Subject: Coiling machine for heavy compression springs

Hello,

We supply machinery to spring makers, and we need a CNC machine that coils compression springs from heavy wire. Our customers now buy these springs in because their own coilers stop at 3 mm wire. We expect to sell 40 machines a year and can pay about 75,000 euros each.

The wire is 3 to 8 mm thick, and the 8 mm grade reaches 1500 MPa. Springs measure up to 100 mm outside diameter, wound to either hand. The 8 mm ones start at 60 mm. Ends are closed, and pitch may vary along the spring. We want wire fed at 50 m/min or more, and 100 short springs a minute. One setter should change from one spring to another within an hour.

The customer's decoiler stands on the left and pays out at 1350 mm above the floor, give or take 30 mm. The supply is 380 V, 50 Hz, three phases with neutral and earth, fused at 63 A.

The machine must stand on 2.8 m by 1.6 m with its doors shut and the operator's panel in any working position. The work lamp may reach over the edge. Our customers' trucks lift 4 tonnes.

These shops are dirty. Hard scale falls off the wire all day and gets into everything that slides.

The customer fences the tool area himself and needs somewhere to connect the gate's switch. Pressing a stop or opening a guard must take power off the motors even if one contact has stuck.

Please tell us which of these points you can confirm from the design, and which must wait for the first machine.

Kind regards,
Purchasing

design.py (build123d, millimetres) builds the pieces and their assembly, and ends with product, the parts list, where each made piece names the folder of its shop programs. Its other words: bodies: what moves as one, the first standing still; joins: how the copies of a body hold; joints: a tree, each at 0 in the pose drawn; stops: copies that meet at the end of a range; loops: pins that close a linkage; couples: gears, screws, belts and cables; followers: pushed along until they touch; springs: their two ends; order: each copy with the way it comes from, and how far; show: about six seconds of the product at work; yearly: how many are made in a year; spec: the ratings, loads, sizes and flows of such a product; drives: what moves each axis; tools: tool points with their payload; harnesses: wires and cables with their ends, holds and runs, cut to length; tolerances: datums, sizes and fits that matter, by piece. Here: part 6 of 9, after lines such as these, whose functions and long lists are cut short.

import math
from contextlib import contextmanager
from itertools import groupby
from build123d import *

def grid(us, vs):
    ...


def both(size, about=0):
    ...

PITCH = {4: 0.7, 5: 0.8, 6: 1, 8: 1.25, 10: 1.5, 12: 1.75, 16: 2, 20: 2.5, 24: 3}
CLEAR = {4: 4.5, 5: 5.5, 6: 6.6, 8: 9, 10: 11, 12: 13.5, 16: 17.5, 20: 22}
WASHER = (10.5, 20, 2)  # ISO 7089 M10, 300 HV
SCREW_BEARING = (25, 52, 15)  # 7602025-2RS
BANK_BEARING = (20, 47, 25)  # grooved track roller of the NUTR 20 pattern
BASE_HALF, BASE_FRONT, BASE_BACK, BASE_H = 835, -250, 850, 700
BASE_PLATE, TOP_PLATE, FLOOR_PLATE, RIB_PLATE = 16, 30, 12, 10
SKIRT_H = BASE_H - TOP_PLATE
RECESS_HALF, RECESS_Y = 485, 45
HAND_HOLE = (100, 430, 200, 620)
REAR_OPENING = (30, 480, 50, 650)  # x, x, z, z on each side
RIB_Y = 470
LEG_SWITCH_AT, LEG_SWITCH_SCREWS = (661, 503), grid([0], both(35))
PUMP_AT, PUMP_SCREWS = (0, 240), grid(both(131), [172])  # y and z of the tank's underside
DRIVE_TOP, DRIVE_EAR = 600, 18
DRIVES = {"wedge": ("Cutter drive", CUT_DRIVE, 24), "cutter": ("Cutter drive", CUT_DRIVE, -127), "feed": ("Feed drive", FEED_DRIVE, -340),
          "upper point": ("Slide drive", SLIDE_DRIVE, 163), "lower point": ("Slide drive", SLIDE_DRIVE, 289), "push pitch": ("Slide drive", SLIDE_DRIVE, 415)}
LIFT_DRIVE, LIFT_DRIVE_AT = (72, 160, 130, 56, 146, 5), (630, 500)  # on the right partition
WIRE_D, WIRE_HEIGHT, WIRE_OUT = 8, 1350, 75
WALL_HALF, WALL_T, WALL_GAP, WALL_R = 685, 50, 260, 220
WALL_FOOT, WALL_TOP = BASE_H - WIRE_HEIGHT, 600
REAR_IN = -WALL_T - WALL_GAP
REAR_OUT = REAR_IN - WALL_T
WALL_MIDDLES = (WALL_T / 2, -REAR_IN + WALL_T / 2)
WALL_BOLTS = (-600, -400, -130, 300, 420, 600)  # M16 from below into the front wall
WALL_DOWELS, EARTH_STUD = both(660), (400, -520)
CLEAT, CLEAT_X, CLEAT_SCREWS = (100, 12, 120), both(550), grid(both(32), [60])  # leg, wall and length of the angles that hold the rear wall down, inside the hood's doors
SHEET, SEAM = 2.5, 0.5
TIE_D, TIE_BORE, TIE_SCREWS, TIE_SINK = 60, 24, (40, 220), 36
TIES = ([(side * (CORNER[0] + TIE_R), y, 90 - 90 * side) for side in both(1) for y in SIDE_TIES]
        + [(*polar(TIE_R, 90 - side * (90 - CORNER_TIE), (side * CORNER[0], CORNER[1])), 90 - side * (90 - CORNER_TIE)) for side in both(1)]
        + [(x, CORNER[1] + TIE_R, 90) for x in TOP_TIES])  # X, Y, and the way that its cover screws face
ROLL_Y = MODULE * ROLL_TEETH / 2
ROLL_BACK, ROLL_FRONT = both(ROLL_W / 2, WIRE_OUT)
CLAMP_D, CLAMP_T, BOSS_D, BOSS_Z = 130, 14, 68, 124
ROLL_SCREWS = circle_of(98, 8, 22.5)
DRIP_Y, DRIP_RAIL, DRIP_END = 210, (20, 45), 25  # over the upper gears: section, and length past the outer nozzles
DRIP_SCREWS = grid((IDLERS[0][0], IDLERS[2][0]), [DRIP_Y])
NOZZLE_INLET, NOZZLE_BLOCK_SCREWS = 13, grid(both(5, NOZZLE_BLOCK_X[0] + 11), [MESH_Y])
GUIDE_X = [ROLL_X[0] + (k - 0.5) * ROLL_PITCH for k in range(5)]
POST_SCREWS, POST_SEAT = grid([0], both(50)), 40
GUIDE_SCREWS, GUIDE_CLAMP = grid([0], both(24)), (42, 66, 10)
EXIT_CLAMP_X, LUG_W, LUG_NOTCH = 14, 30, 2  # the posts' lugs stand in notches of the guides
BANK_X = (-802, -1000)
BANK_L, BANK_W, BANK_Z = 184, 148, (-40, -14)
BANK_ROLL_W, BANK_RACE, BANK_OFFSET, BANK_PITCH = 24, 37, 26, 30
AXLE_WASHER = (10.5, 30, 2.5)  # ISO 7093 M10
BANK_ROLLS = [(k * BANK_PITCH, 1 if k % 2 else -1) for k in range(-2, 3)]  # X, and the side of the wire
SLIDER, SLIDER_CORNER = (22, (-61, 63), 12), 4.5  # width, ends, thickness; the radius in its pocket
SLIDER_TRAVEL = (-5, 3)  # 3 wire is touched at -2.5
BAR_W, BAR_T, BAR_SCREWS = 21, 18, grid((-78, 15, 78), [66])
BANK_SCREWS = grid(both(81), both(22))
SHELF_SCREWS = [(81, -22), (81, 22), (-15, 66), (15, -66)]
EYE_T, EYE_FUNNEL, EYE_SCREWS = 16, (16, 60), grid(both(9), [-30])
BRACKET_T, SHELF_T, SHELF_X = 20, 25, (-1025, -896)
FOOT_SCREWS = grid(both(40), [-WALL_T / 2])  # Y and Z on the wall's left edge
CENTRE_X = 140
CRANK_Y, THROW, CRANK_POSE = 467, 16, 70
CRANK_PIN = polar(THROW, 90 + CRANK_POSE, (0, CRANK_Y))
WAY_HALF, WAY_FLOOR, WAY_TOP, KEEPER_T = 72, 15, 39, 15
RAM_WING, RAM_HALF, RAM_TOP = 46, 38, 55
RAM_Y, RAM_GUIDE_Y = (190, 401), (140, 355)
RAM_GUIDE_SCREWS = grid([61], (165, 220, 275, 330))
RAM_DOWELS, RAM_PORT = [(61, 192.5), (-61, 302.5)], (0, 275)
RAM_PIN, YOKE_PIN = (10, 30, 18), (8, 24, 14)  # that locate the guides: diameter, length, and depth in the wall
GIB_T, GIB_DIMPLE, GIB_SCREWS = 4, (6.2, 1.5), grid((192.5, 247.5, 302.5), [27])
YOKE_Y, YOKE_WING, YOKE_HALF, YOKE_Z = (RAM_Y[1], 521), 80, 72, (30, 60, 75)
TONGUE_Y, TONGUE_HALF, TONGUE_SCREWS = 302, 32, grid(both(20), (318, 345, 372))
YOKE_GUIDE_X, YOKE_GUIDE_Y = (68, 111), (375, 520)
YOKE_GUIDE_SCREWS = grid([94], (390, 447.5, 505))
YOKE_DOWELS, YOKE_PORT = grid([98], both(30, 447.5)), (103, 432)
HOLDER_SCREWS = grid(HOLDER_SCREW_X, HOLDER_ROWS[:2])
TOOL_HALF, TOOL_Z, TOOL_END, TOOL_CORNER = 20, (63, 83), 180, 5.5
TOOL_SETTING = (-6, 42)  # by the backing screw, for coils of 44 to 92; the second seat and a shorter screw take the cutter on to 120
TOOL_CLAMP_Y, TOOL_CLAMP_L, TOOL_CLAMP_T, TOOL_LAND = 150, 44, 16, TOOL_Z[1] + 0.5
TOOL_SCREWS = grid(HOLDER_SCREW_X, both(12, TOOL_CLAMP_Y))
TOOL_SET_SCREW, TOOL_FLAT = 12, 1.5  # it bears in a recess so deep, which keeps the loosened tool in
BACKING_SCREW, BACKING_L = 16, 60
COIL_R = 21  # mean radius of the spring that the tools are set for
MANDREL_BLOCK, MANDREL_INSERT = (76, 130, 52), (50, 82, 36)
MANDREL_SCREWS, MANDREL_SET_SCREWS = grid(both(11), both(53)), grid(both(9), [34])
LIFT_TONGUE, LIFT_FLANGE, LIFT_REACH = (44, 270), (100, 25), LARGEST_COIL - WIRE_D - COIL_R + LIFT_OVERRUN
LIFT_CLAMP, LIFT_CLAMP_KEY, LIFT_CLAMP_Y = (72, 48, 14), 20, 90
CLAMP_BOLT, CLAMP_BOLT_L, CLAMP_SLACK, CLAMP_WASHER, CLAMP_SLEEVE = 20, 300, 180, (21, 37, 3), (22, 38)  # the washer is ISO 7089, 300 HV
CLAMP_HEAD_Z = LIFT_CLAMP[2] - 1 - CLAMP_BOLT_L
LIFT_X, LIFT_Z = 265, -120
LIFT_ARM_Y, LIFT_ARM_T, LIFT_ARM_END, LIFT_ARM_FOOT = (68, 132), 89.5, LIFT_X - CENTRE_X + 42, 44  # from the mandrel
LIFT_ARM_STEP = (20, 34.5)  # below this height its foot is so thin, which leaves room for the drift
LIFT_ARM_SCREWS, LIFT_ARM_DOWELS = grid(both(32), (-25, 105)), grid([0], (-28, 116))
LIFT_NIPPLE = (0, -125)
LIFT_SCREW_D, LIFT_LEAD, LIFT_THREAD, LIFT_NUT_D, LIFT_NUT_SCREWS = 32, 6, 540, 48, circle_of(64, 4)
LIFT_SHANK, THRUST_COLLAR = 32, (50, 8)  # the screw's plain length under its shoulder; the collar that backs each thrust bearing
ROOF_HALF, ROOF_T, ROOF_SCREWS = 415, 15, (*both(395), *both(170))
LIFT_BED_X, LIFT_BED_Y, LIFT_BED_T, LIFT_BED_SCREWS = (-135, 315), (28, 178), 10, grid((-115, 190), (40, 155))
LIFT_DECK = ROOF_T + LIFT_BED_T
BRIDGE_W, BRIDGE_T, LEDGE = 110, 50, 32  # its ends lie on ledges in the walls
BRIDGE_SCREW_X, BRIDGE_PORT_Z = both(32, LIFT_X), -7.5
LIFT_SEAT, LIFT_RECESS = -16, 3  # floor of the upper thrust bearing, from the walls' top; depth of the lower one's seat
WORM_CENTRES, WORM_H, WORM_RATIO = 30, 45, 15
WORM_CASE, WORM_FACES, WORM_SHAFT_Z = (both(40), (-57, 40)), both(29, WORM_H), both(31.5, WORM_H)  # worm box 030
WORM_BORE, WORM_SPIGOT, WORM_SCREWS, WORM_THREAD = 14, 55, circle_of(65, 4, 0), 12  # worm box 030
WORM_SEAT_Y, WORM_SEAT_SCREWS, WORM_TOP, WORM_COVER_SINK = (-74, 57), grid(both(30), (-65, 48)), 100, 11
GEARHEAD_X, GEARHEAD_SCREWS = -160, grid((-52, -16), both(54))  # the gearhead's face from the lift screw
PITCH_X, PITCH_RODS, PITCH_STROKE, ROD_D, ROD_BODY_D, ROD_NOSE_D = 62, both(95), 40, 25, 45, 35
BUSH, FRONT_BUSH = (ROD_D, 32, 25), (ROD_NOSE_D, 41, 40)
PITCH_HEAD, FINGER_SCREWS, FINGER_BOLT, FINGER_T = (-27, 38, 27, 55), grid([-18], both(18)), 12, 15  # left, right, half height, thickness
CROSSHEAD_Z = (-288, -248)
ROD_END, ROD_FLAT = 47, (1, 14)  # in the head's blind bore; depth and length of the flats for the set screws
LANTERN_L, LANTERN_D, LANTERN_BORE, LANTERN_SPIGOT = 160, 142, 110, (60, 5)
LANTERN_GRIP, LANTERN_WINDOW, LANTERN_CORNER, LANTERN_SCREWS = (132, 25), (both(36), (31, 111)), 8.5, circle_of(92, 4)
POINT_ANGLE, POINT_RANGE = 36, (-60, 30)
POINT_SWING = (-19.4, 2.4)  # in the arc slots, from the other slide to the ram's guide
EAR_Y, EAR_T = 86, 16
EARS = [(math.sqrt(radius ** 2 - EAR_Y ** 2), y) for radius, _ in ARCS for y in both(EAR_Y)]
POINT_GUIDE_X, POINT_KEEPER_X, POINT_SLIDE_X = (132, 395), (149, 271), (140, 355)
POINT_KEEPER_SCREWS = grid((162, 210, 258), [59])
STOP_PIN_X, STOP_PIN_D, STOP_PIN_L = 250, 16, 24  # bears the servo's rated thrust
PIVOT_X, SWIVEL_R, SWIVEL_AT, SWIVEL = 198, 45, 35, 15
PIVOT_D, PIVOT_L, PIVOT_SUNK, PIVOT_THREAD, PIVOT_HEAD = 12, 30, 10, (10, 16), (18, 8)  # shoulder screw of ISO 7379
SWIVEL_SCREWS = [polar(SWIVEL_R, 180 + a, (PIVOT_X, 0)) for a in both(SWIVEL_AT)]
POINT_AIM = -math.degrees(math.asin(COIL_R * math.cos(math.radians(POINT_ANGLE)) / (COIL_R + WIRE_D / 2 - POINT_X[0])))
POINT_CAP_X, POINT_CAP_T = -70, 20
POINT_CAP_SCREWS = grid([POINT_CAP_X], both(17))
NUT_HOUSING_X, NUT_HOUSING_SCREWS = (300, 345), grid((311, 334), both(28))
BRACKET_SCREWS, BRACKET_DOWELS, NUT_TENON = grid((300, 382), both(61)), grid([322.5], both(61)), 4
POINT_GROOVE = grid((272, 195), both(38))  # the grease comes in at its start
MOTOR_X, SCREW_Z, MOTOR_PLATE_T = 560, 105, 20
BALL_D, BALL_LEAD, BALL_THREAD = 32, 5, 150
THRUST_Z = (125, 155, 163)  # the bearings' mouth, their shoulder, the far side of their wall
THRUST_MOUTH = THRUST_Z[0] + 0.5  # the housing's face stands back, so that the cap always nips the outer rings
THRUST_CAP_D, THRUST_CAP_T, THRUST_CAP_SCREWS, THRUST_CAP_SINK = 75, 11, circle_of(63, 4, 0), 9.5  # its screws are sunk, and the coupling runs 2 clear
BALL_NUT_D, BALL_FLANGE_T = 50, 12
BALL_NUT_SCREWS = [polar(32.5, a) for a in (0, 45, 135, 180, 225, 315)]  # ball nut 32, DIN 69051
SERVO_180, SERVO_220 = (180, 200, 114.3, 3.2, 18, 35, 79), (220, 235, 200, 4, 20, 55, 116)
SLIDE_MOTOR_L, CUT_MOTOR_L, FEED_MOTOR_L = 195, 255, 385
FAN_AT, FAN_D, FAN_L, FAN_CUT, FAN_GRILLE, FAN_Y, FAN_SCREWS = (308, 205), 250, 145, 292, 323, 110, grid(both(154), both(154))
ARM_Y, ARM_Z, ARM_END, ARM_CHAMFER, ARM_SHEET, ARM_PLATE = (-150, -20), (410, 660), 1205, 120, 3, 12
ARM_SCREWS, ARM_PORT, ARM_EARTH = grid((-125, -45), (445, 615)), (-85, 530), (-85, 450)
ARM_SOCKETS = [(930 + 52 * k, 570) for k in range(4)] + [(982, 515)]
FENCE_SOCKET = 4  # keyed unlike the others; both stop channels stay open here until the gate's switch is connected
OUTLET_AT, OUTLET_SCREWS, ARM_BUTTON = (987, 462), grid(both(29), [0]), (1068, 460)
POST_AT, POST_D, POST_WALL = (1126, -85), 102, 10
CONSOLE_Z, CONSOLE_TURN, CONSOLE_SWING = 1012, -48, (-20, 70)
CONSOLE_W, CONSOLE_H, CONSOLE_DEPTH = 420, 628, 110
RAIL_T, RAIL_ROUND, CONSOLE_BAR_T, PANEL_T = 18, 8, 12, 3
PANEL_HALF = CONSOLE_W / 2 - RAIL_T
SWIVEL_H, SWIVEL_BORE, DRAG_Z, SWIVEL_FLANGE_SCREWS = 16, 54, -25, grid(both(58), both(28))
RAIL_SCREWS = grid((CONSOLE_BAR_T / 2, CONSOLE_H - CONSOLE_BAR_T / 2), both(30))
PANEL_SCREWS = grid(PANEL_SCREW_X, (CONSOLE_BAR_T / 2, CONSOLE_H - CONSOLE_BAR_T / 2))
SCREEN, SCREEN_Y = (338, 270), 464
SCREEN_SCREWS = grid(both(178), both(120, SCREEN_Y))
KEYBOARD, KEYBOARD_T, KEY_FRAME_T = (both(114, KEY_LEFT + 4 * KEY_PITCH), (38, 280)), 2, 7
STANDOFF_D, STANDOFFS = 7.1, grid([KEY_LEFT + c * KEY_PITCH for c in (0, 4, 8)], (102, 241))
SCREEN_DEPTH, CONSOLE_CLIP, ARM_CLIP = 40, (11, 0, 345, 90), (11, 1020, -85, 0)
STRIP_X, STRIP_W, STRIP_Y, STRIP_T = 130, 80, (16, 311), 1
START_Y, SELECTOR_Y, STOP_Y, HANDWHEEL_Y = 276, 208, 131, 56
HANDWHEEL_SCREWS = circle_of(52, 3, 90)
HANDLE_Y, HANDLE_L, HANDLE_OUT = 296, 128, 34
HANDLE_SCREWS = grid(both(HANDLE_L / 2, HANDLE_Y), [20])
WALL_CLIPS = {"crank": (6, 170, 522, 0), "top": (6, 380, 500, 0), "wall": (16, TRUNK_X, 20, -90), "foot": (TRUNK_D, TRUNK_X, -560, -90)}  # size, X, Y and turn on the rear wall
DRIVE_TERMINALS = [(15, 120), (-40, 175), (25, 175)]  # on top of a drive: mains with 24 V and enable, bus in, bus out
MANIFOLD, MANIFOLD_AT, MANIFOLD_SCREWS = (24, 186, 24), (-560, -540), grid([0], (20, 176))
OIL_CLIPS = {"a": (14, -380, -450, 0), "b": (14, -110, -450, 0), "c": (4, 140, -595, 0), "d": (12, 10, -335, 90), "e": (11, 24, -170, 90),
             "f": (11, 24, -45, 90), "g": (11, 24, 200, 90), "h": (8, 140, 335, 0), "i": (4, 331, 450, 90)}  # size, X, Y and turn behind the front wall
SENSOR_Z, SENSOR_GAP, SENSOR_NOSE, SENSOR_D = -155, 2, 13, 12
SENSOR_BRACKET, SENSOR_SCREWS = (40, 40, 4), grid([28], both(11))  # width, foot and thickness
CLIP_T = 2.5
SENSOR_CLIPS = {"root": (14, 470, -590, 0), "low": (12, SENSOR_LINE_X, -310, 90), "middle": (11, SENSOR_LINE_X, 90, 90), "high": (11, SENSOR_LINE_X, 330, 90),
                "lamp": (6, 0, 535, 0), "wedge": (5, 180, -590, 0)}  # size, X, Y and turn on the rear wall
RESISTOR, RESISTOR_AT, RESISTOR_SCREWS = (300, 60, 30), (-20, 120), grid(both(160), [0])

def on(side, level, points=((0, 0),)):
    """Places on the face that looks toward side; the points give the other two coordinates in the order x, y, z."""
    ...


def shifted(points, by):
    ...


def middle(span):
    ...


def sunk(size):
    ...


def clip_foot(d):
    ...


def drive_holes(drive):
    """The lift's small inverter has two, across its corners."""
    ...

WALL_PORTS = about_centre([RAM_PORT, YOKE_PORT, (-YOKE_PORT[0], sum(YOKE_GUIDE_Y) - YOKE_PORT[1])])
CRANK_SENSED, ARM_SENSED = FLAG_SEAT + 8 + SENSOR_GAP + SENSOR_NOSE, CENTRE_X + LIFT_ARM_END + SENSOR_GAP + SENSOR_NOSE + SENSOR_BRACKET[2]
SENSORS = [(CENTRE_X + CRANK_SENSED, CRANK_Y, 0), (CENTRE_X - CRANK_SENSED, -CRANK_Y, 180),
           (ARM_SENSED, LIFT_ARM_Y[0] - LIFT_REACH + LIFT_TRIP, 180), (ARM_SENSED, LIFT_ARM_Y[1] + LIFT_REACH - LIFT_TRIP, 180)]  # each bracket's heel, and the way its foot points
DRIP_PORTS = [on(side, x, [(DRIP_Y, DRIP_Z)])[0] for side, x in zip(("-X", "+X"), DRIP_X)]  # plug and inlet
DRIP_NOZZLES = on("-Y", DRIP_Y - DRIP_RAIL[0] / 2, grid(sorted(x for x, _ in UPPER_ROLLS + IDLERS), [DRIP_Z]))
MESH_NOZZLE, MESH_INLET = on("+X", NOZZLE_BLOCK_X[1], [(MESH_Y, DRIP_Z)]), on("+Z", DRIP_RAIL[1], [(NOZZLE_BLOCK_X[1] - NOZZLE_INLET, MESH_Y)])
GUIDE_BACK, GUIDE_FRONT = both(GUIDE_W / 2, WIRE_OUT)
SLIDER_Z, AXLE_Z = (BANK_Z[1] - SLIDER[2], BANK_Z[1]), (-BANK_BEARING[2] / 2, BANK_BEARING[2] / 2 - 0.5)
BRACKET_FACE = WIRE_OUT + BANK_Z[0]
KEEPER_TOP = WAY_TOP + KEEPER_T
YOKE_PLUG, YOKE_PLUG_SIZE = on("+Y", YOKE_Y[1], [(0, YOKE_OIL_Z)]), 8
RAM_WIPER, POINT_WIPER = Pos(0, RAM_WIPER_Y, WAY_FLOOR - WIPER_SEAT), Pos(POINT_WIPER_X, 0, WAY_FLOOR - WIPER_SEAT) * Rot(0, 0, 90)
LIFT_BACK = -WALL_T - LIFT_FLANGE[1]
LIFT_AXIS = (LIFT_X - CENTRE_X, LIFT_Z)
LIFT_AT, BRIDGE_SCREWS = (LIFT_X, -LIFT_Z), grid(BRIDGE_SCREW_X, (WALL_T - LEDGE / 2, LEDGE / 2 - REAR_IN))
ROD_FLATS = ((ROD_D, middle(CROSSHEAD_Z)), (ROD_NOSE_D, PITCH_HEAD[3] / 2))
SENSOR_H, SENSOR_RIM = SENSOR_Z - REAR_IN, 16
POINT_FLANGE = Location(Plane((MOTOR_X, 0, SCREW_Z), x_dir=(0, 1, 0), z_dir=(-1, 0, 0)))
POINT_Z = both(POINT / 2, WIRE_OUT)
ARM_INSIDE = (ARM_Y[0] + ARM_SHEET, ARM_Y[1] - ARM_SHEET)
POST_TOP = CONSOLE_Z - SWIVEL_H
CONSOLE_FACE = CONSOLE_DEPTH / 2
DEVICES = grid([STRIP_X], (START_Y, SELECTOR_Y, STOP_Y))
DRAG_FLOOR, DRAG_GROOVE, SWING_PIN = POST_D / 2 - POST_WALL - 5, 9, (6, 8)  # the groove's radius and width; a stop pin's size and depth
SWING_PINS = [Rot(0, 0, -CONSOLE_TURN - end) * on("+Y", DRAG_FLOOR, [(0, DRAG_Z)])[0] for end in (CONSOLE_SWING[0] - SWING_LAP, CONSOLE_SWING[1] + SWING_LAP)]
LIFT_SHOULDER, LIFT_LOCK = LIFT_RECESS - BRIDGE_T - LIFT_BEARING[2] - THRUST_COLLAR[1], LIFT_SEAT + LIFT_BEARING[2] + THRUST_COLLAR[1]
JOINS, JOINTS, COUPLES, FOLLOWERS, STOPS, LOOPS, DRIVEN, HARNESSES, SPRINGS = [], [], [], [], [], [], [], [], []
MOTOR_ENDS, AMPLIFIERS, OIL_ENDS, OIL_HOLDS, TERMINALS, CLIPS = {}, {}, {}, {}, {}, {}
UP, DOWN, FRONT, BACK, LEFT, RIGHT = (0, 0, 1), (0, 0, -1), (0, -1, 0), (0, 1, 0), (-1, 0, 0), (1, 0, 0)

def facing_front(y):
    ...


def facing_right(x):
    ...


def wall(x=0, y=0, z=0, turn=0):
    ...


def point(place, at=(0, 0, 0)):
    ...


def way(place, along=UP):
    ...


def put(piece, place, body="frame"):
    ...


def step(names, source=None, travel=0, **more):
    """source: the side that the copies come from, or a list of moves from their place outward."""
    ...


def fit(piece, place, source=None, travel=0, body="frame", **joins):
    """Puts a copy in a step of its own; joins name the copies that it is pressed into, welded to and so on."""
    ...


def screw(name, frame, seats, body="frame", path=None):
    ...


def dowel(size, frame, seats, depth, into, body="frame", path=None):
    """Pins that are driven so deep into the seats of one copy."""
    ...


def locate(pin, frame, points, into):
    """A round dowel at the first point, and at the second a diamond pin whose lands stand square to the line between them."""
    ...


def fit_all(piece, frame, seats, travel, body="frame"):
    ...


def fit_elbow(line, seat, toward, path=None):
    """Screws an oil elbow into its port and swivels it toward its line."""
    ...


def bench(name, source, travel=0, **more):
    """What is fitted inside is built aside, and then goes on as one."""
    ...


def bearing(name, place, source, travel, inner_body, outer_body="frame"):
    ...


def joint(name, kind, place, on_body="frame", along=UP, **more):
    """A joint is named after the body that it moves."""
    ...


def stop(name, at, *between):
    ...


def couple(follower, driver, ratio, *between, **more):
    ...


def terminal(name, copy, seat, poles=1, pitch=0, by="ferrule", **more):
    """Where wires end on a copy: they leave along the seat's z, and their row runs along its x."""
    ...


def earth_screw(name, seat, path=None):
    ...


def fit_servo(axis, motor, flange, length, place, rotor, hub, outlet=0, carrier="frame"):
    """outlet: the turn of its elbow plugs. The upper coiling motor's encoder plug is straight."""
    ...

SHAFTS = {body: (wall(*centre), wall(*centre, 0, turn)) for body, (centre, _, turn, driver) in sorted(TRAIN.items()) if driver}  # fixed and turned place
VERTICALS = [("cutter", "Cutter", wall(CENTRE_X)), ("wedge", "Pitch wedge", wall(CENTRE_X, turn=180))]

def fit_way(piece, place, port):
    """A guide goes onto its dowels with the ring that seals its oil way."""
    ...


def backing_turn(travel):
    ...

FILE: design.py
def fit_tool(name, piece, frame, yoke):
    """The backing screw sets the tool and takes its thrust; the clamp's set screw holds it."""
    ram, setting, backing, butt = name + " ram", name + " setting", name + " backing screw", frame * Pos(0, TOOL_END, middle(TOOL_Z))
    (forward, back), unscrewed = TOOL_SETTING, backing_turn(TONGUE_Y - TOOL_END - BACKING_L)
    with bench(name + " holder", FRONT, 60):
        holder = fit("Tool holder", frame, body=ram)
        spindle = screw(f"Set screw M{BACKING_SCREW}x{BACKING_L}", butt, on("+Y", BACKING_L), backing)[0]
    screw("Cap screw M8x45", frame, on("+Z", TOOL_LAND, HOLDER_SCREWS), ram)
    tool = fit(piece, frame, FRONT, 60, setting)
    fit("Tool clamp", frame * Pos(0, 0, TOOL_LAND), FRONT, 30, ram)
    screw("Cap screw M8x25", frame, on("+Z", TOOL_LAND + TOOL_CLAMP_T - sunk(8), TOOL_SCREWS), ram)
    grip = screw(f"Set screw M{TOOL_SET_SCREW}x{TOOL_CLAMP_T}", frame, on("+Z", TOOL_Z[1] - TOOL_FLAT + TOOL_CLAMP_T, [(0, TOOL_CLAMP_Y)]), ram)[0]
    joint(backing, "screw", butt, ram, BACK, pitch=PITCH[BACKING_SCREW], range=[backing_turn(forward), unscrewed], after={setting: forward}, holds_by=[spindle, holder])
    joint(setting, "slide", butt, ram, BACK, range=[forward, back], after={backing: backing_turn(back)}, holds_by=[grip, tool])
    stop(backing, unscrewed, spindle, yoke)
    stop(setting, forward, tool, grip)
    stop(setting, back, tool, holder)


def fit_vertical_slides():
    for name, tool, frame in VERTICALS:
        ram, block = name + " ram", name + " block"
        ways = [frame, frame * Pos(0, sum(RAM_GUIDE_Y), 0) * Rot(0, 0, 180)]
        cheeks = [frame, frame * Pos(0, sum(YOKE_GUIDE_Y), 0) * Rot(0, 0, 180)]
        locate(RAM_PIN, frame, RAM_DOWELS, "Front wall-1")
        for side in cheeks:
            locate(YOKE_PIN, side, YOKE_DOWELS, "Front wall-1")
        guide = fit_way("Ram guide", frame, RAM_PORT)
        fit("Way wiper", frame * RAM_WIPER, FRONT, 100, glue=[guide])
        fit("Ram", frame, FRONT, 100, ram)
        for side in ways:
            fit("Ram gib", side, FRONT, 100)
            screw("Set screw M6x30", side, on("+X", RAM_WING + GIB_T - GIB_DIMPLE[1] + 30, GIB_SCREWS))
            fit_all("Gib nut", side, on("+X", WAY_HALF, GIB_SCREWS), 10)
            fit("Ram keeper", side * Pos(0, 0, WAY_TOP), FRONT, 60)
            screw("Cap screw M10x60", side, on("+Z", KEEPER_TOP - sunk(10), RAM_GUIDE_SCREWS))
        for side in cheeks:
            fit_way("Yoke guide", side, YOKE_PORT)
        with bench(block, FRONT, 60):
            die = fit("Die block", frame * Pos(*CRANK_PIN, 0), body=block)
            fit("Pin bush", frame * Pos(*CRANK_PIN, 0), FRONT, 50, block, press=[die])
        yoke = fit("Yoke", frame, FRONT, 60, ram)
        screw("Set screw M8x10", frame, YOKE_PLUG, ram)
        screw("Cap screw M8x25", frame, on("+Z", YOKE_Z[2] - sunk(8), TONGUE_SCREWS), ram)
        for side in cheeks:
            fit("Yoke keeper", side * Pos(0, 0, YOKE_Z[1]), FRONT, 40)
            screw("Cap screw M10x80", side, on("+Z", YOKE_Z[2] - sunk(10), YOKE_GUIDE_SCREWS))
        fit_tool(name, tool, frame, yoke)
        pin = frame * Pos(*CRANK_PIN, middle(YOKE_Z[::2]))
        joint(ram, "slide", pin, along=BACK, range=list(both(THROW, CRANK_Y - CRANK_PIN[1])))
        joint(block, "slide", pin, ram, along=RIGHT, range=list(both(THROW, -CRANK_PIN[0])))
        LOOPS.append({"between": [block, name], "at": point(pin), "axis": way(pin)})


MANDREL_PLACE = wall(CENTRE_X, COIL_R)
LIFT_PLACE = Pos(*LIFT_AT, WIRE_HEIGHT + WALL_TOP)
LIFT_RANGE = both(LIFT_REACH, -COIL_R)  # coils of 120 are reached before the limit sensors; the lower half of it is for the left-hand tools
RAMS_BACK = {name: -CRANK_POSE for name, *_ in VERTICALS}
TOOLS_BACK = {name + part: end for name, *_ in VERTICALS for part, end in ((" backing screw", backing_turn(TOOL_SETTING[1])), (" setting", TOOL_SETTING[1]))}
CLAMPS_SLACK = {f"{side} clamp bolt": CLAMP_SLACK for side in ("lower", "upper")}
LEFT_HAND = {**CLAMPS_SLACK, **RAMS_BACK, "mandrel lift": -2 * COIL_R}  # the coil lies under the wire, and the upper point comes right in


def fit_mandrel():
    frame, body = MANDREL_PLACE, "mandrel lift"
    slide = fit("Mandrel slide", frame, BACK, 380, body)
    with bench("mandrel block", FRONT, 100):
        fit("Mandrel block", frame, body=body)
        fit("Mandrel insert", frame, FRONT, 50, body)
        fit("Mandrel", frame, FRONT, 50, body)
        screw("Set screw M10x30", frame, on("+X", MANDREL_BLOCK[0] / 2 - 0.04, MANDREL_SET_SCREWS), body)
    screw("Cap screw M10x80", frame, on("-Z", LIFT_BACK + sunk(10), MANDREL_SCREWS), body)
    fit_all("Grease nipple", frame, on("-Z", LIFT_BACK, [LIFT_NIPPLE]), 10, body)
    nut = frame * Pos(LIFT_AXIS[0], LIFT_ARM_Y[0], LIFT_Z) * Rot(-90, 0, 0)
    with bench("lift arm", BACK, 300):
        fit("Lift arm", frame, body=body)
        pair = [put("Lift screw", LIFT_PLACE, "lift screw"), put("Lift nut", nut, body)]
        step(pair, DOWN, 650)
        screw("Cap screw M8x30", nut, on("-Z", -14, LIFT_NUT_SCREWS), body)
    screw("Cap screw M12x55", frame, on("-Z", LIFT_BACK - LIFT_ARM_STEP[1], LIFT_ARM_SCREWS[::2]), body)
    screw("Cap screw M12x110", frame, on("-Z", LIFT_BACK - LIFT_ARM_T, LIFT_ARM_SCREWS[1::2]), body)
    dowel("16x50", frame, on("-Z", LIFT_BACK, LIFT_ARM_DOWELS), 25, slide, body, [(0, LIFT_ARM_T + 30, 0)])
    for name, y in zip(CLAMPS_SLACK, both(LIFT_CLAMP_Y)):
        axis, head, jaw, play = frame * Pos(0, y, 0), on("-Z", CLAMP_HEAD_Z), name.removesuffix(" bolt"), PITCH[CLAMP_BOLT] * CLAMP_SLACK / 360
        clamp = fit("Slide clamp", axis, FRONT, 100, jaw)
        fit(name.capitalize().replace("bolt", "sleeve"), axis, BACK, 320, body)
        washer = fit("Washer M20", axis * Pos(0, 0, CLAMP_HEAD_Z), BACK, 40, body)
        bolt = screw(f"Cap screw M{CLAMP_BOLT}x{CLAMP_BOLT_L}", axis, head, name)[0]
        joint(jaw, "slide", axis, body, range=[0, play], after={name: CLAMP_SLACK})
        joint(name, "screw", axis * on("-Z", 0)[0], jaw, pitch=PITCH[CLAMP_BOLT], range=[0, CLAMP_SLACK], holds_by=[bolt, clamp])
        stop(jaw, 0, clamp, "Front wall-1")
        stop(jaw, play, bolt, washer)
    joint(body, "slide", frame, along=BACK, range=list(LIFT_RANGE), after={**CLAMPS_SLACK, **RAMS_BACK, **TOOLS_BACK})
    joint("lift screw", "hinge", LIFT_PLACE)
    couple("lift screw", body, -360 / LIFT_LEAD, *pair, unit=True)
    for end in LIFT_RANGE:
        stop(body, end, slide, "Front wall-1")


def fit_lift_drive():
    top, plate = Pos(0, 0, WIRE_HEIGHT + WALL_TOP), LIFT_PLACE * Pos(0, 0, LIFT_DECK)
    fit("Thrust collar", LIFT_PLACE * Pos(0, 0, LIFT_SHOULDER), UP, 200, "lift screw")
    JOINS.append([bearing("Lift bearing", LIFT_PLACE * on("-Z", LIFT_RECESS - BRIDGE_T)[0], UP, 200, "lift screw")[0], "Lift screw-1", "press"])
    with bench("lift bridge", UP, 170):
        fit("Lift bridge", top)
        fit_elbow("lift screw", top * on("+X", LIFT_X + BRIDGE_W / 2, [(LIFT_AT[1], BRIDGE_PORT_Z)])[0], (0, -1, -2))
    lay_oil_lines(screw("Cap screw M12x55", top, on("+Z", -SEAM - sunk(12), BRIDGE_SCREWS))[0])
    fit("Top plate", top, UP, 140)
    screw("Cap screw M10x25", top, on("+Z", ROOF_T - sunk(10), grid(ROOF_SCREWS, WALL_MIDDLES)))
    JOINS.append([bearing("Lift bearing", LIFT_PLACE * Pos(0, 0, LIFT_SEAT), UP, 120, "lift screw")[0], "Lift screw-1", "press"])
    fit("Thrust collar", LIFT_PLACE * Pos(0, 0, LIFT_LOCK - THRUST_COLLAR[1]), UP, 120, "lift screw")
    fit("Screw lock nut", LIFT_PLACE * Pos(0, 0, LIFT_LOCK), UP, 100, "lift screw")
    fit("Lift bed", top, UP, 100)
    screw("Cap screw M6x16", top, on("+Z", LIFT_DECK - sunk(6), LIFT_BED_SCREWS))
    with bench("worm gearbox", UP, 100):
        fit("Worm seat", plate)
        parts = [put("Worm gearbox case", plate), put("Worm gearbox wheel", plate, "lift screw"), put("Worm gearbox worm", plate, "lift rotor")]
        step(parts, UP, 20)
        screw("Cap screw M6x20", plate, on("-Z", sunk(6), WORM_SCREWS))
    screw("Cap screw M6x16", plate, on("+Z", WORM_FACES[0] - sunk(6), WORM_SEAT_SCREWS))
    fit("Worm cover", plate, UP, 20)
    screw("Cap screw M6x25", plate, on("+Z", WORM_TOP - WORM_COVER_SINK, WORM_SCREWS))
    foot = plate * Pos(GEARHEAD_X, -WORM_CENTRES, 0)
    face = foot * Location(Plane((0, 0, WORM_H), x_dir=BACK, z_dir=RIGHT))
    coupling = fit("Lift coupling", face, LEFT, 50, "lift rotor", clamp=[parts[2]])
    motor = [put("Lift motor case", face), put("Lift motor shaft", face, "lift rotor")]
    step(motor, LEFT, 300)
    JOINS.append([motor[1], coupling, "clamp"])
    screw("Cap screw M6x16", foot, on("+Z", 8, GEARHEAD_SCREWS))
    joint("lift rotor", "hinge", face)
    couple("lift rotor", "lift screw", WORM_RATIO, parts[2], parts[1], unit=True)
    DRIVEN.append({"joint": "mandrel lift", "by": motor, "rated": 5500, "peak": 7000, "speed": 3, "brake": False})  # 1.55 N m x 15 x 0.7; Tr32 x 6 at 0.33 locks itself


def fit_ball_screw(name, flange, nut_seat):
    nut = flange * Pos(0, 0, nut_seat)
    pair = [put("Ball screw", flange, name + " screw"), put("Ball nut", nut, name)]
    step(pair, way(flange, DOWN), 200)
    screw("Cap screw M8x25", nut, on("-Z", -BALL_FLANGE_T, BALL_NUT_SCREWS), name)
    return pair


def fit_screw_drive(name, flange, housing, pair, plugs_turn, outlet, hand, carrier="frame"):
    rotor, rear = name + " screw", way(flange, DOWN)
    fit("Screw seal", flange * on("-Z", THRUST_Z[2])[0], rear, 180, carrier, press=[housing])
    for z in (THRUST_Z[0] + SCREW_BEARING[2], THRUST_Z[0]):
        bearing("Screw bearing", flange * Pos(0, 0, z), rear, 170, rotor, carrier)
    fit("Screw lock nut", flange * on("-Z", THRUST_Z[0])[0], rear, 140, rotor)
    fit("Thrust cap", flange * Pos(0, 0, THRUST_Z[0]), rear, 140, carrier)
    screw("Cap screw M5x16", flange, on("-Z", THRUST_Z[0] - THRUST_CAP_T + sunk(5), THRUST_CAP_SCREWS), carrier)
    coupling = fit("Bellows coupling", flange, rear, 130, rotor, clamp=[pair[0]])
    motor = fit_servo(name, "Slide motor", SERVO_180, SLIDE_MOTOR_L, flange * Rot(0, 0, plugs_turn), rotor, coupling, outlet, carrier)
    couple(rotor, name, hand * 360 / BALL_LEAD, *pair, unit=True)
    DRIVEN.append({"joint": name, "by": motor, "rated": 19000, "peak": 38000, "speed": 125, "brake": False})  # 17.2 N m on a lead of 5, x 0.9

PITCH_FLANGE = wall(PITCH_X, 0, REAR_OUT - LANTERN_L, 90)


def fit_pitch_rods():
    body, rods = "push pitch", [wall(PITCH_X, y, turn=0 if y > 0 else 180) for y in PITCH_RODS]
    for place in rods:
        fit("Front rod bush", place * Pos(0, 0, -FRONT_BUSH[2]), FRONT, 120, press=["Front wall-1"])
        rod = fit("Pitch rod", place, BACK, 430, body)
    fit("Crosshead", wall(PITCH_X), BACK, 170, body)
    for y, place in zip(PITCH_RODS, rods):
        head = fit("Pitch head", wall(PITCH_X, y), FRONT, 100, body)
        for d, z in ROD_FLATS:
            screw("Set screw M8x10", place, on("+Y", d / 2 - ROD_FLAT[0] + 10, [(0, z)]), body, [way(place, (0, 20, 0)), way(place, (0, 0, math.copysign(400, z)))])
    joint(body, "slide", wall(PITCH_X), range=[0, PITCH_STROKE])
    stop(body, 0, head, "Front wall-1")
    stop(body, PITCH_STROKE, rod, "Front wall-1")
    return fit_ball_screw(body, PITCH_FLANGE, CROSSHEAD_Z[0] - REAR_OUT + LANTERN_L)


def fit_pitch_drive(pair):
    for y in PITCH_RODS:
        fit("Rod bush", wall(PITCH_X, y, REAR_OUT), BACK, 80, press=["Rear wall-1"])
    lantern = fit("Pitch lantern", PITCH_FLANGE * Rot(0, 0, -90), BACK, 120)
    screw("Cap screw M10x55", PITCH_FLANGE, on("-Z", THRUST_MOUTH, LANTERN_SCREWS))
    fit_screw_drive("push pitch", PITCH_FLANGE, lantern, pair, 180, 0, -1)


def fit_front_wall():
    """Bolted and dowelled from below: through the recess, or through the base's side openings."""
    fit("Front wall", wall(), UP, 50)
    y = WALL_MIDDLES[0]
    for x in WALL_BOLTS + WALL_DOWELS:
        out = [(0, -400, 0)] if abs(x) < RECESS_HALF else [(0, middle(HAND_HOLE) - y, 0), (math.copysign(400, x), 0, 0)]
        if x in WALL_DOWELS:
            fit("Pull dowel", Pos(x, y, SKIRT_H), [(0, 0, -200), *out], press=["Base top-1"])
        else:
            screw("Cap screw M16x40", Location(), on("-Z", SKIRT_H + sunk(16), [(x, y)]), path=[(0, 0, -200), *out])


SENSED = ("cutter home", "wedge home", "lift low", "lift high")


def fit_sensors():
    for name, (x, y, turn) in zip(SENSED, SENSORS):
        place = wall(x, y, REAR_IN, turn)
        fit("Sensor bracket", place, FRONT, 20)
        screw("Cap screw M5x12", place, on("+Z", SENSOR_BRACKET[2], SENSOR_SCREWS))
        side, level = ("+X", SENSOR_BRACKET[2] + SENSOR_NOSE) if x == ARM_SENSED else ("-X", -SENSOR_NOSE)
        face = place * on(side, level, [(0, SENSOR_H)])[0]
        terminal(name, fit("Sensor", face, way(face, DOWN), 40), face * on("-Z", -60)[0], by="M12 4", keyed="by its length")
        fit_all("Sensor nut", face, on("-Z", -SENSOR_NOSE - SENSOR_BRACKET[2]), 50)


def fit_rear_wall():
    for x, y, turn in TIES:
        fit("Tie", wall(x, y, REAR_IN, turn), BACK, 380)
    with bench("rear wall", BACK, 600):
        inside = wall(z=REAR_IN)
        fit("Rear wall", inside)
        fit("Drip rail", inside, FRONT, 20)
        screw("Cap screw M8x45", inside, on("-Z", 20 - WALL_T, DRIP_SCREWS))
        screw("Set screw M6x8", inside, DRIP_PORTS[:1])
        fit_elbow("gears", inside * DRIP_PORTS[1], FRONT)
        fit_all("Oil nozzle", inside, DRIP_NOZZLES, 10)
        fit("Nozzle block", inside, FRONT, 20)
        screw("Cap screw M5x55", inside, on("+Z", DRIP_RAIL[1], NOZZLE_BLOCK_SCREWS))
        fit_elbow("pinion", inside * MESH_INLET[0], (-1, 0, -2))
        fit_all("Oil nozzle", inside, MESH_NOZZLE, 10)
        fit_sensors()
        CLIPS.update({name: fit_clip(inside, *clip, [(0, -40, 0)]) for name, clip in {**WALL_CLIPS, **SENSOR_CLIPS}.items()})
    screw("Cap screw M20x300", wall(), on("-Z", REAR_OUT + TIE_SINK, [tie[:2] for tie in TIES]))
    for x in CLEAT_X:
        heel = Pos(x, -REAR_OUT, BASE_H)
        fit("Wall cleat", heel, BACK, 600)
        for side in ("+Y", "+Z"):
            screw("Cap screw M16x40", heel, on(side, CLEAT[1], CLEAT_SCREWS))


def fit_rolls_and_guides():
    for k, x in enumerate(GUIDE_X):
        last = k == len(GUIDE_X) - 1
        fit("Exit post" if last else "Guide post", wall(x), FRONT, 120)
        screw("Cap screw M12x55", wall(x), on("+Z", POST_SEAT, POST_SCREWS))
        for flip, exit_half in ((180, "Lower exit guide"), (0, "Exit guide")):
            fit(exit_half if last else "Middle guide" if k else "Inlet guide", wall(x, 0, WIRE_OUT) * Rot(flip, 0, 0), FRONT, 60)
        clamp = wall(x + EXIT_CLAMP_X * last, 0, GUIDE_FRONT)
        fit("Guide clamp", clamp, FRONT, 30)
        screw("Cap screw M8x25", clamp, on("+Z", GUIDE_CLAMP[2], GUIDE_SCREWS))
    for body, (_, place) in SHAFTS.items():
        if "roll" in body:
            fit("Roll hub", place, FRONT, 100, body)
            fit("Feed roll", place * Pos(0, 0, WIRE_OUT), FRONT, 70, body)
            fit("Roll clamp", place, FRONT, 50, body)
            screw("Cap screw M8x45", place, on("+Z", ROLL_FRONT + CLAMP_T - sunk(8), ROLL_SCREWS), body)
            screw("Cap screw M10x45", place, on("+Z", BOSS_Z - sunk(10)), body)
    finger = wall(PITCH_X, PITCH_RODS[1], PITCH_HEAD[3])
    fit("Pitch finger", finger, FRONT, 50, "push pitch")
    screw(f"Cap screw M{FINGER_BOLT}x45", finger, on("+Z", FINGER_T), "push pitch")
    screw("Cap screw M8x30", finger, on("+Z", FINGER_T, FINGER_SCREWS), "push pitch")


def fit_straightener():
    banks = [wall(BANK_X[0], 0, WIRE_OUT), Pos(BANK_X[1], -WIRE_OUT, WIRE_HEIGHT)]
    with bench("straightener bracket", LEFT, 200):
        foot = fit("Straightener foot", wall(-WALL_HALF))
        arm = fit("Straightener arm", wall(BANK_X[0], 0, BRACKET_FACE), LEFT, 30, weld=[foot])
        fit("Straightener shelf", banks[1] * Pos(0, 0, BANK_Z[0]), LEFT, 80, weld=[arm])
    screw("Cap screw M12x35", wall(-WALL_HALF), on("-X", -BRACKET_T, FOOT_SCREWS))
    for n, bank in enumerate(banks):
        out = way(bank)
        with bench(f"straightener bank {n + 1}", out, 150):
            bed = fit("Straightener body", bank)
            sliders = [bank * Pos(x, 0, 0) * Rot(0, 0, 90 - 90 * side) for x, side in BANK_ROLLS]
            carriers = [fit("Straightener slider", slider, out, 40, f"straightener setting {k}") for k, slider in enumerate(sliders, 1 + n * len(sliders))]
            for k, (slider, carrier) in enumerate(zip(sliders, carriers), 1 + n * len(sliders)):
                body, setting, pusher, axle = f"straightener roll {k}", f"straightener setting {k}", f"straightener screw {k}", slider * Pos(0, BANK_OFFSET, 0)
                bearing("Straightener roll", axle, out, 30, setting, body)
                fit_all("Axle washer", axle, on("+Z", BANK_BEARING[2] / 2), 10, setting)
                screw("Cap screw M10x20", axle, on("+Z", BANK_BEARING[2] / 2 + AXLE_WASHER[2]), setting)
                lock = f"straightener nut {k}"
                nut = fit("Straightener nut", slider * on("+Y", BANK_W / 2, [(0, middle(SLIDER_Z))])[0], way(slider, BACK), 10, lock)
                spindle = screw("Cap screw M8x30", slider, on("+Y", SLIDER[1][1] + 30, [(0, middle(SLIDER_Z))]), pusher)[0]
                line, turns = slider * Pos(0, BANK_W / 2, middle(SLIDER_Z)), [360 * end / PITCH[8] for end in SLIDER_TRAVEL]
                below = way(slider, BACK)[2] < 0  # a slider under the wire stands on its screw; the wire keeps the others against theirs
                joint(pusher, "screw", line, along=BACK, pitch=PITCH[8], range=turns, holds_by=[spindle, nut],
                      after={lock: -turns[0], **({} if below else {setting: SLIDER_TRAVEL[0]})})
                joint(lock, "screw", line, pusher, BACK, pitch=PITCH[8], range=[0, -turns[0]], holds_by=[nut, bed])
                joint(setting, "slide", slider * Pos(0, 0, middle(SLIDER_Z)), along=BACK, range=list(SLIDER_TRAVEL),
                      **({} if below else {"after": {pusher: turns[1]}, "holds_by": "load"}))
                if below:
                    FOLLOWERS.append({"joint": setting, "between": [carrier, spindle], "toward": 1})
                joint(body, "hinge", axle, setting)
                for end in SLIDER_TRAVEL:
                    stop(setting, end, carrier, bed)
            for bar in (bank * Pos(0, 0, BANK_Z[1]) * Rot(0, 0, turn) for turn in (0, 180)):
                fit("Straightener bar", bar, out, 40)
                screw("Cap screw M6x20", bar, on("+Z", BAR_T - sunk(6), BAR_SCREWS))
    screw("Cap screw M8x35", banks[0], on("-Z", BANK_Z[0] - BRACKET_T, BANK_SCREWS))
    screw("Hex bolt M8x35", banks[1], on("-Z", BANK_Z[0] - SHELF_T, SHELF_SCREWS))
    eye = banks[1] * Pos(-BANK_L / 2, 0, 0)
    fit("Inlet eye", eye, LEFT, 30)
    screw("Cap screw M6x25", eye, on("-X", -EYE_T, EYE_SCREWS))


POINTS = [("upper point", wall(CENTRE_X, turn=POINT_ANGLE), 90), ("lower point", wall(CENTRE_X, turn=-POINT_ANGLE), -90)]  # and the turn of the motor's sockets


def fit_point_holder(name, frame, slide):
    body, place = name + " holder", frame * Pos(PIVOT_X, 0, 0) * Rot(0, 0, POINT_AIM)
    holder = fit("Point holder", place, FRONT, 30, body)
    fit("Shoulder screw", place * Pos(0, 0, RAM_TOP - PIVOT_SUNK), FRONT, 60, name)
    fit_all("Washer M10", frame, on("+Z", TOOL_LAND, SWIVEL_SCREWS), 10, name)
    clamp = screw("Cap screw M10x45", frame, on("+Z", TOOL_LAND + WASHER[2], SWIVEL_SCREWS), name)[0]
    with bench(name + " tool", FRONT, 40):
        stem = fit("Coiling point", place, body=body)
        fit("Point tip", place, FRONT, 20, body, braze=[stem])
    fit("Point cap", place * Pos(0, 0, TOOL_LAND), FRONT, 30, body)
    screw("Cap screw M8x25", place, on("+Z", TOOL_LAND + POINT_CAP_T - sunk(8), POINT_CAP_SCREWS), body)
    screw("Set screw M10x16", place, on("+Z", POINT_Z[1] + 16, [(POINT_CAP_X, 0)]), body)
    swivel = [round(end, 1) for end in both(SWIVEL + math.degrees((CLEAR[10] - 10) / 2 / SWIVEL_R), -POINT_AIM)]
    joint(body, "hinge", place, name, range=swivel, holds_by=[holder, slide])
    for end in swivel:
        stop(body, end, holder, clamp)


def fit_coiling_slides():
    for (name, frame, plugs_turn), arc in zip(POINTS, (POINT_SWING, [-end for end in POINT_SWING[::-1]])):
        flange, swing = frame * POINT_FLANGE, name + " swing"
        with bench(name + " unit", FRONT, 200):
            guide = fit("Point guide", frame, body=swing)
            fit("Way wiper", frame * POINT_WIPER, FRONT, 40, swing, glue=[guide])
            pin = dowel(f"{STOP_PIN_D}x{STOP_PIN_L}", frame, on("+Z", WAY_FLOOR, [(STOP_PIN_X, 0)]), WAY_FLOOR - 0.2, guide, swing)[0]
            fit_all("Grease nipple", frame, on("-Y", -WAY_HALF, [(POINT_GROOVE[0][0], WAY_FLOOR / 2)]), 10, swing)
            joint(swing, "hinge", frame, range=list(arc), holds_by=[guide, "Front wall-1"])
            joint(name, "slide", frame * Pos(STOP_PIN_X, 0, WAY_TOP), swing, RIGHT, range=list(POINT_RANGE), after=LEFT_HAND if name == "upper point" else RAMS_BACK)
            with bench(name + " slide", FRONT, 50):
                slide = fit("Point slide", frame, body=name)
                fit("Nut housing", frame, FRONT, 20, name)
                screw("Cap screw M8x40", frame, on("-Z", WAY_FLOOR + sunk(8), NUT_HOUSING_SCREWS), name)
            for side in (frame, frame * Pos(sum(POINT_KEEPER_X), 0, 0) * Rot(0, 0, 180)):
                fit("Point keeper", side * Pos(0, 0, WAY_TOP), FRONT, 30, swing)
                screw("Cap screw M8x20", side, on("+Z", KEEPER_TOP - sunk(8), POINT_KEEPER_SCREWS), swing)
            pair = fit_ball_screw(name, flange, MOTOR_X - NUT_HOUSING_X[1])
            bracket = fit("Motor bracket", frame, way(frame, RIGHT), 220, swing)
            screw("Cap screw M10x45", frame, on("-Z", sunk(10), BRACKET_SCREWS), swing)
            dowel("10x50", frame, on("-Z", 0, BRACKET_DOWELS), WAY_TOP + 12, guide, swing)
            fit_screw_drive(name, flange, bracket, pair, plugs_turn, 90 - plugs_turn, 1, swing)
            fit_point_holder(name, frame, slide)
        for shoe in ("Inner shoe", "Outer shoe"):
            fit(shoe, frame * Pos(0, 0, -WALL_T), [(0, 8, 0), (0, 0, -60), (500, 0, 0)], body=swing)
        screw("Cap screw M12x80", frame, on("+Z", EAR_T, EARS), swing)
        for end in POINT_RANGE:
            stop(name, end, slide, pin)


def fit_electrics():
    for axis, (piece, drive, x) in DRIVES.items():
        place = facing_front(RIB_Y) * Pos(x, DRIVE_TOP - drive[1] / 2, 0) * Rot(0, 180, 0)
        aside = middle(REAR_OPENING[:2]) - x if abs(x) < drive[0] / 2 else 0  # round the post between the doors
        path = [(0, drive[2] + 40, 0), (aside, 1, 0), (0, 400, 0)]
        AMPLIFIERS[axis] = fit(piece, place, [(aside, 20, 0), (0, 400, 0)]), place * Pos(0, DRIVE_EAR - drive[1] / 2, 0)
        screw(f"Cap screw M{drive[5]}x12", place, on("+Z", 4, drive_holes(drive)), path=path)
        mains, *ports = (place * seat for seat in on("+Y", drive[1] / 2 - DRIVE_EAR, DRIVE_TERMINALS))
        terminal(axis, AMPLIFIERS[axis][0], mains, 9 if axis == "feed" else 7, 10)
        for name, port in zip((" bus in", " bus out"), ports):
            terminal(axis + name, AMPLIFIERS[axis][0], port, by="RJ45", keyed="marked in and out")
    place = facing_front(RIB_Y) * Pos(*RESISTOR_AT, 0) * Rot(0, 180, 0)
    resistor = fit("Brake resistor", place, [(middle(REAR_OPENING[:2]) - RESISTOR_AT[0], 20, 0), (0, 400, 0)])
    screw("Cap screw M5x12", place, on("+Z", 2, RESISTOR_SCREWS), path=[(0, 400, 0)])
    terminal("resistor", resistor, place * on("+X", RESISTOR[0] / 2, [(0, 20)])[0] * Rot(0, 0, 90), 5, 10, "lead")
    terminal("chopper", AMPLIFIERS["feed"][0], AMPLIFIERS["feed"][1] * on("-Y", 0, [(-80, 20)])[0], 5, 11)
    place = facing_right(RECESS_HALF + BASE_PLATE) * Pos(*LIFT_DRIVE_AT, 0)
    AMPLIFIERS["mandrel lift"] = fit("Lift drive", place, RIGHT, 400), place * Pos(0, DRIVE_EAR - LIFT_DRIVE[1] / 2, 0)
    screw("Cap screw M5x12", place, on("+Z", 4, drive_holes(LIFT_DRIVE)))
    terminal("lift drive", AMPLIFIERS["mandrel lift"][0], place * on("+Y", LIFT_DRIVE[1] / 2 - DRIVE_EAR, [(0, 70)])[0] * Rot(0, 0, 90), 7, 7)
    pump = facing_right(-RECESS_HALF - BASE_PLATE) * Pos(*PUMP_AT, 0) * Rot(0, 180, 0)
    unit = fit("Oil pump", pump, [(-20, 0, 0), (0, 200, 0), (-400, 0, 0)])
    for name, x, poles in (("pump", -90, 3), ("oil switch", -45, 2)):
        terminal(name, unit, pump * on("+Y", 260, [(x, 30)])[0], poles, 5)
    screw("Cap screw M6x12", pump, on("+Z", 4, PUMP_SCREWS), path=[(-190, 0, 0), (0, 200, 0), (-250, 0, 0)])
    fan = facing_right(-RECESS_HALF - BASE_PLATE) * Pos(*FAN_AT, 0) * Rot(0, 180, 0)
    terminal("fan", fit("Filter fan", fan, LEFT, 500), fan * on("+Y", FAN_D / 2, [(0, -30)])[0], 3, 5)
    screw("Button screw M4x16", fan, on("+Z", 6, FAN_SCREWS))
    switch = facing_front(BASE_FRONT) * Pos(*LEG_SWITCH_AT, 0)
    step([put("Leg switch", switch), put("On button", switch * Pos(0, 15, 8)), put("Off button", switch * Pos(0, -15, 8))], FRONT, 60)
    screw("Button screw M4x16", switch, on("+Z", 8, LEG_SWITCH_SCREWS))
    terminal("leg switch", "Leg switch-1", switch * on("-Z", -34)[0], 3, 8)


def fit_device(piece, nut, place, thickness, body="frame"):
    device = fit(piece, place, way(place), 60, body)
    fit(nut, place * on("-Z", -thickness)[0], way(place, DOWN), 50, body)
    return device


CONSOLE = Pos(*POST_AT, CONSOLE_Z) * Rot(0, 0, CONSOLE_TURN) * Rot(90, 0, 0)


def fit_console():
    face, top = facing_front(ARM_Y[0]), Pos(*POST_AT, POST_TOP)
    with bench("console arm", RIGHT, 100):
        wrap = fit("Arm wrap", Location())
        root = fit("Arm root", facing_right(BASE_HALF), LEFT, 30, weld=[wrap])
        cheeks = [fit("Arm front", face, FRONT, 30, weld=[wrap, root]), fit("Arm back", facing_front(ARM_INSIDE[1]), BACK, 30, weld=[wrap, root])]
        lid = fit("Arm top", Pos(0, 0, ARM_Z[1]), UP, 30, weld=[root, *cheeks])
        fit("Console post", top, UP, 30, weld=[lid])
        earth_screw("arm earth", facing_right(BASE_HALF) * Pos(*ARM_EARTH, ARM_PLATE) * Rot(0, 0, 60), [(30, 0, 0), (90, 0, 60), (0, 150, 0)])
        for k, at in enumerate(ARM_SOCKETS, 1):
            terminal(f"socket {k}", fit_device("Fence socket" if k == FENCE_SOCKET else "Arm socket", "Socket nut", face * Pos(*at, 0), ARM_SHEET), face * on("-Z", -14, [at])[0], 4, 3, "solder")
        terminal("arm stop", fit_device("Stop button", "Ring nut", face * Pos(*ARM_BUTTON, 0), ARM_SHEET), face * on("-Z", -45, [ARM_BUTTON])[0], 4, 4)
        terminal("outlet", fit("Service outlet", face * Pos(*OUTLET_AT, 0), FRONT, 40), face * on("-Z", -25, [OUTLET_AT])[0], 3, 12)
        screw("Button screw M4x10", face, on("+Z", 5, shifted(OUTLET_SCREWS, OUTLET_AT)))
        d, x, y, turn = ARM_CLIP
        CLIPS["arm"] = fit_clip(on("-Z", ARM_Z[1] - ARM_PLATE)[0], d, x, -y, turn, [(0, 0, -80), (0, 150, 0)])
    screw("Cap screw M10x30", facing_right(BASE_HALF), on("-Z", -BASE_PLATE, ARM_SCREWS), path=[(-45, 0, 0), (0, 300, -100), (200, 0, 0)])
    body, panel = "console", CONSOLE * Pos(0, 0, CONSOLE_FACE)
    out, inward = way(panel), way(panel, DOWN)
    with bench(body, UP, 80):
        fit("Console bottom", CONSOLE * Pos(0, CONSOLE_BAR_T / 2, 0), body=body)
        swivel = top * Rot(0, 0, CONSOLE_TURN)
        flange = fit("Swivel flange", swivel, DOWN, 30, body)
        screw("Cap screw M6x25", swivel, on("+Z", SWIVEL_H + CONSOLE_BAR_T, SWIVEL_FLANGE_SCREWS), body)
        pins = [dowel("6x12", swivel, [seat], SWING_PIN[1], flange, body)[0] for seat in SWING_PINS]
        fit("Console top", CONSOLE * Pos(0, CONSOLE_H - CONSOLE_BAR_T / 2, 0), UP, 30, body)
        right = CONSOLE * Pos(PANEL_HALF, 0, 0)
        for piece, rail in (("Handle rail", right), ("Console rail", CONSOLE * Rot(0, 180, 0) * Pos(PANEL_HALF, 0, 0))):
            fit(piece, rail, way(rail, RIGHT), 30, body)
            screw("Cap screw M5x25", rail, on("+X", RAIL_T - sunk(5), RAIL_SCREWS), body)
        fit("Console handle", right * on("+X", RAIL_T, [(HANDLE_Y, HANDLE_SCREWS[0][1])])[0], way(right, RIGHT), 30, body)
        screw("Cap screw M5x25", right, on("-X", 0, HANDLE_SCREWS), body)
        with bench("console front", out, 70):
            front = fit("Console front", panel, body=body)
            fit("Button plate", panel, out, 20, body, glue=[front])
            for seat in on("-Z", 0, STANDOFFS):
                fit("Standoff", panel * seat, out, 15, body, press=[front])
            behind = panel * Pos(0, 0, -PANEL_T)
            fit("Key frame", behind, inward, 20, body)
            fit("Keyboard", behind * Pos(0, 0, -KEY_FRAME_T - KEYBOARD_T), inward, 20, body)
            screw("Button screw M4x10", behind, on("-Z", -KEY_FRAME_T - KEYBOARD_T, STANDOFFS), body)
            display, ports = fit("Display", behind, inward, 20, body), behind * Rot(0, 180, 0) * Pos(0, 0, SCREEN_DEPTH)
            screw("Button screw M4x10", panel, on("+Z", 0, SCREEN_SCREWS), body)
            CLIPS["display"] = fit_clip(ports, *CONSOLE_CLIP, [way(ports, (0, 0, 30))], body)
            terminal("display", display, ports * Pos(-60, SCREEN_Y, 0), 3, 5)
            terminal("display network", display, ports * Pos(0, SCREEN_Y + 60, 0), by="RJ45")
            terminal("display USB", display, ports * Pos(56, CONSOLE_CLIP[2], 0), by="USB-A")
            for piece, at in zip(("Start button", "Selector", "Stop button"), DEVICES):
                device = fit_device(piece, "Ring nut", panel * Pos(*at, STRIP_T), PANEL_T + STRIP_T, body)
                terminal(piece.lower(), device, panel * on("-Z", STRIP_T - 45, [at])[0], 4, 4)
            wheel = panel * Pos(STRIP_X, HANDWHEEL_Y, STRIP_T)
            pair = [put("Handwheel case", wheel, body), put("Handwheel dial", wheel, "handwheel")]
            step(pair, out, 50)
            terminal("handwheel", pair[0], wheel * on("-Z", -30)[0], 4, 6)
            screw("Button screw M4x10", wheel, on("-Z", -PANEL_T - STRIP_T, HANDWHEEL_SCREWS), body)
        screw("Button screw M4x10", panel, on("+Z", 0, PANEL_SCREWS), body)
    drag = screw("Set screw M8x16", top, on("+Y", DRAG_FLOOR + 16, [(0, DRAG_Z)]))[0]
    joint(body, "hinge", top, range=list(CONSOLE_SWING), holds_by=[drag, flange])
    joint("handwheel", "hinge", wheel, body, holds_by=pair)
    for end, pin in zip(CONSOLE_SWING, pins):
        stop(body, end, pin, drag)


def fit_clip(face, d, u, v, turn, path, body="frame"):
    """Returns the hold that it gives."""
    place = face * Pos(u, v, 0) * Rot(0, 0, turn)
    clip = fit(f"Clip {d}", place, path, body=body)
    screw("Button screw M5x10", place, on("+Z", CLIP_T, [(0, clip_foot(d))]), body, path)
    return {"by": clip, "at": point(place, (0, 0, d / 2 + CLIP_T + 0.5)), "along": way(place, RIGHT)}


MANIFOLD_PLACE = wall(*MANIFOLD_AT, -WALL_T) * Rot(0, 180, 0)
OIL_LINES = ("wedge yoke right", "wedge yoke left", "wedge ram", "cutter ram", "cutter yoke right", "lift screw", "cutter yoke left", "gears", "pinion")  # from the lowest outlet up
WALL_LINES = {"cutter ram": LEFT, "cutter yoke right": (-1, 0, -2), "cutter yoke left": (-1, 0, -3), "wedge ram": LEFT, "wedge yoke left": LEFT, "wedge yoke right": DOWN}


def fit_oil_fittings():
    path = [(0, 400, 0)]
    fit("Oil manifold", MANIFOLD_PLACE, path)
    screw("Cap screw M5x35", MANIFOLD_PLACE, on("+Z", MANIFOLD[2], MANIFOLD_SCREWS))
    for (line, toward), port in zip(WALL_LINES.items(), on("-Z", -WALL_T, WALL_PORTS)):
        fit_elbow(line, wall() * port, toward)
    for name, (d, x, y, turn) in OIL_CLIPS.items():
        past_gears = [(0, 60, 0), (0, 0, -y)] if abs(y) < ROLL_Y else []
        OIL_HOLDS[name] = fit_clip(wall(z=-WALL_T) * Rot(180, 0, 0), d, x, -y, -turn, past_gears + path)
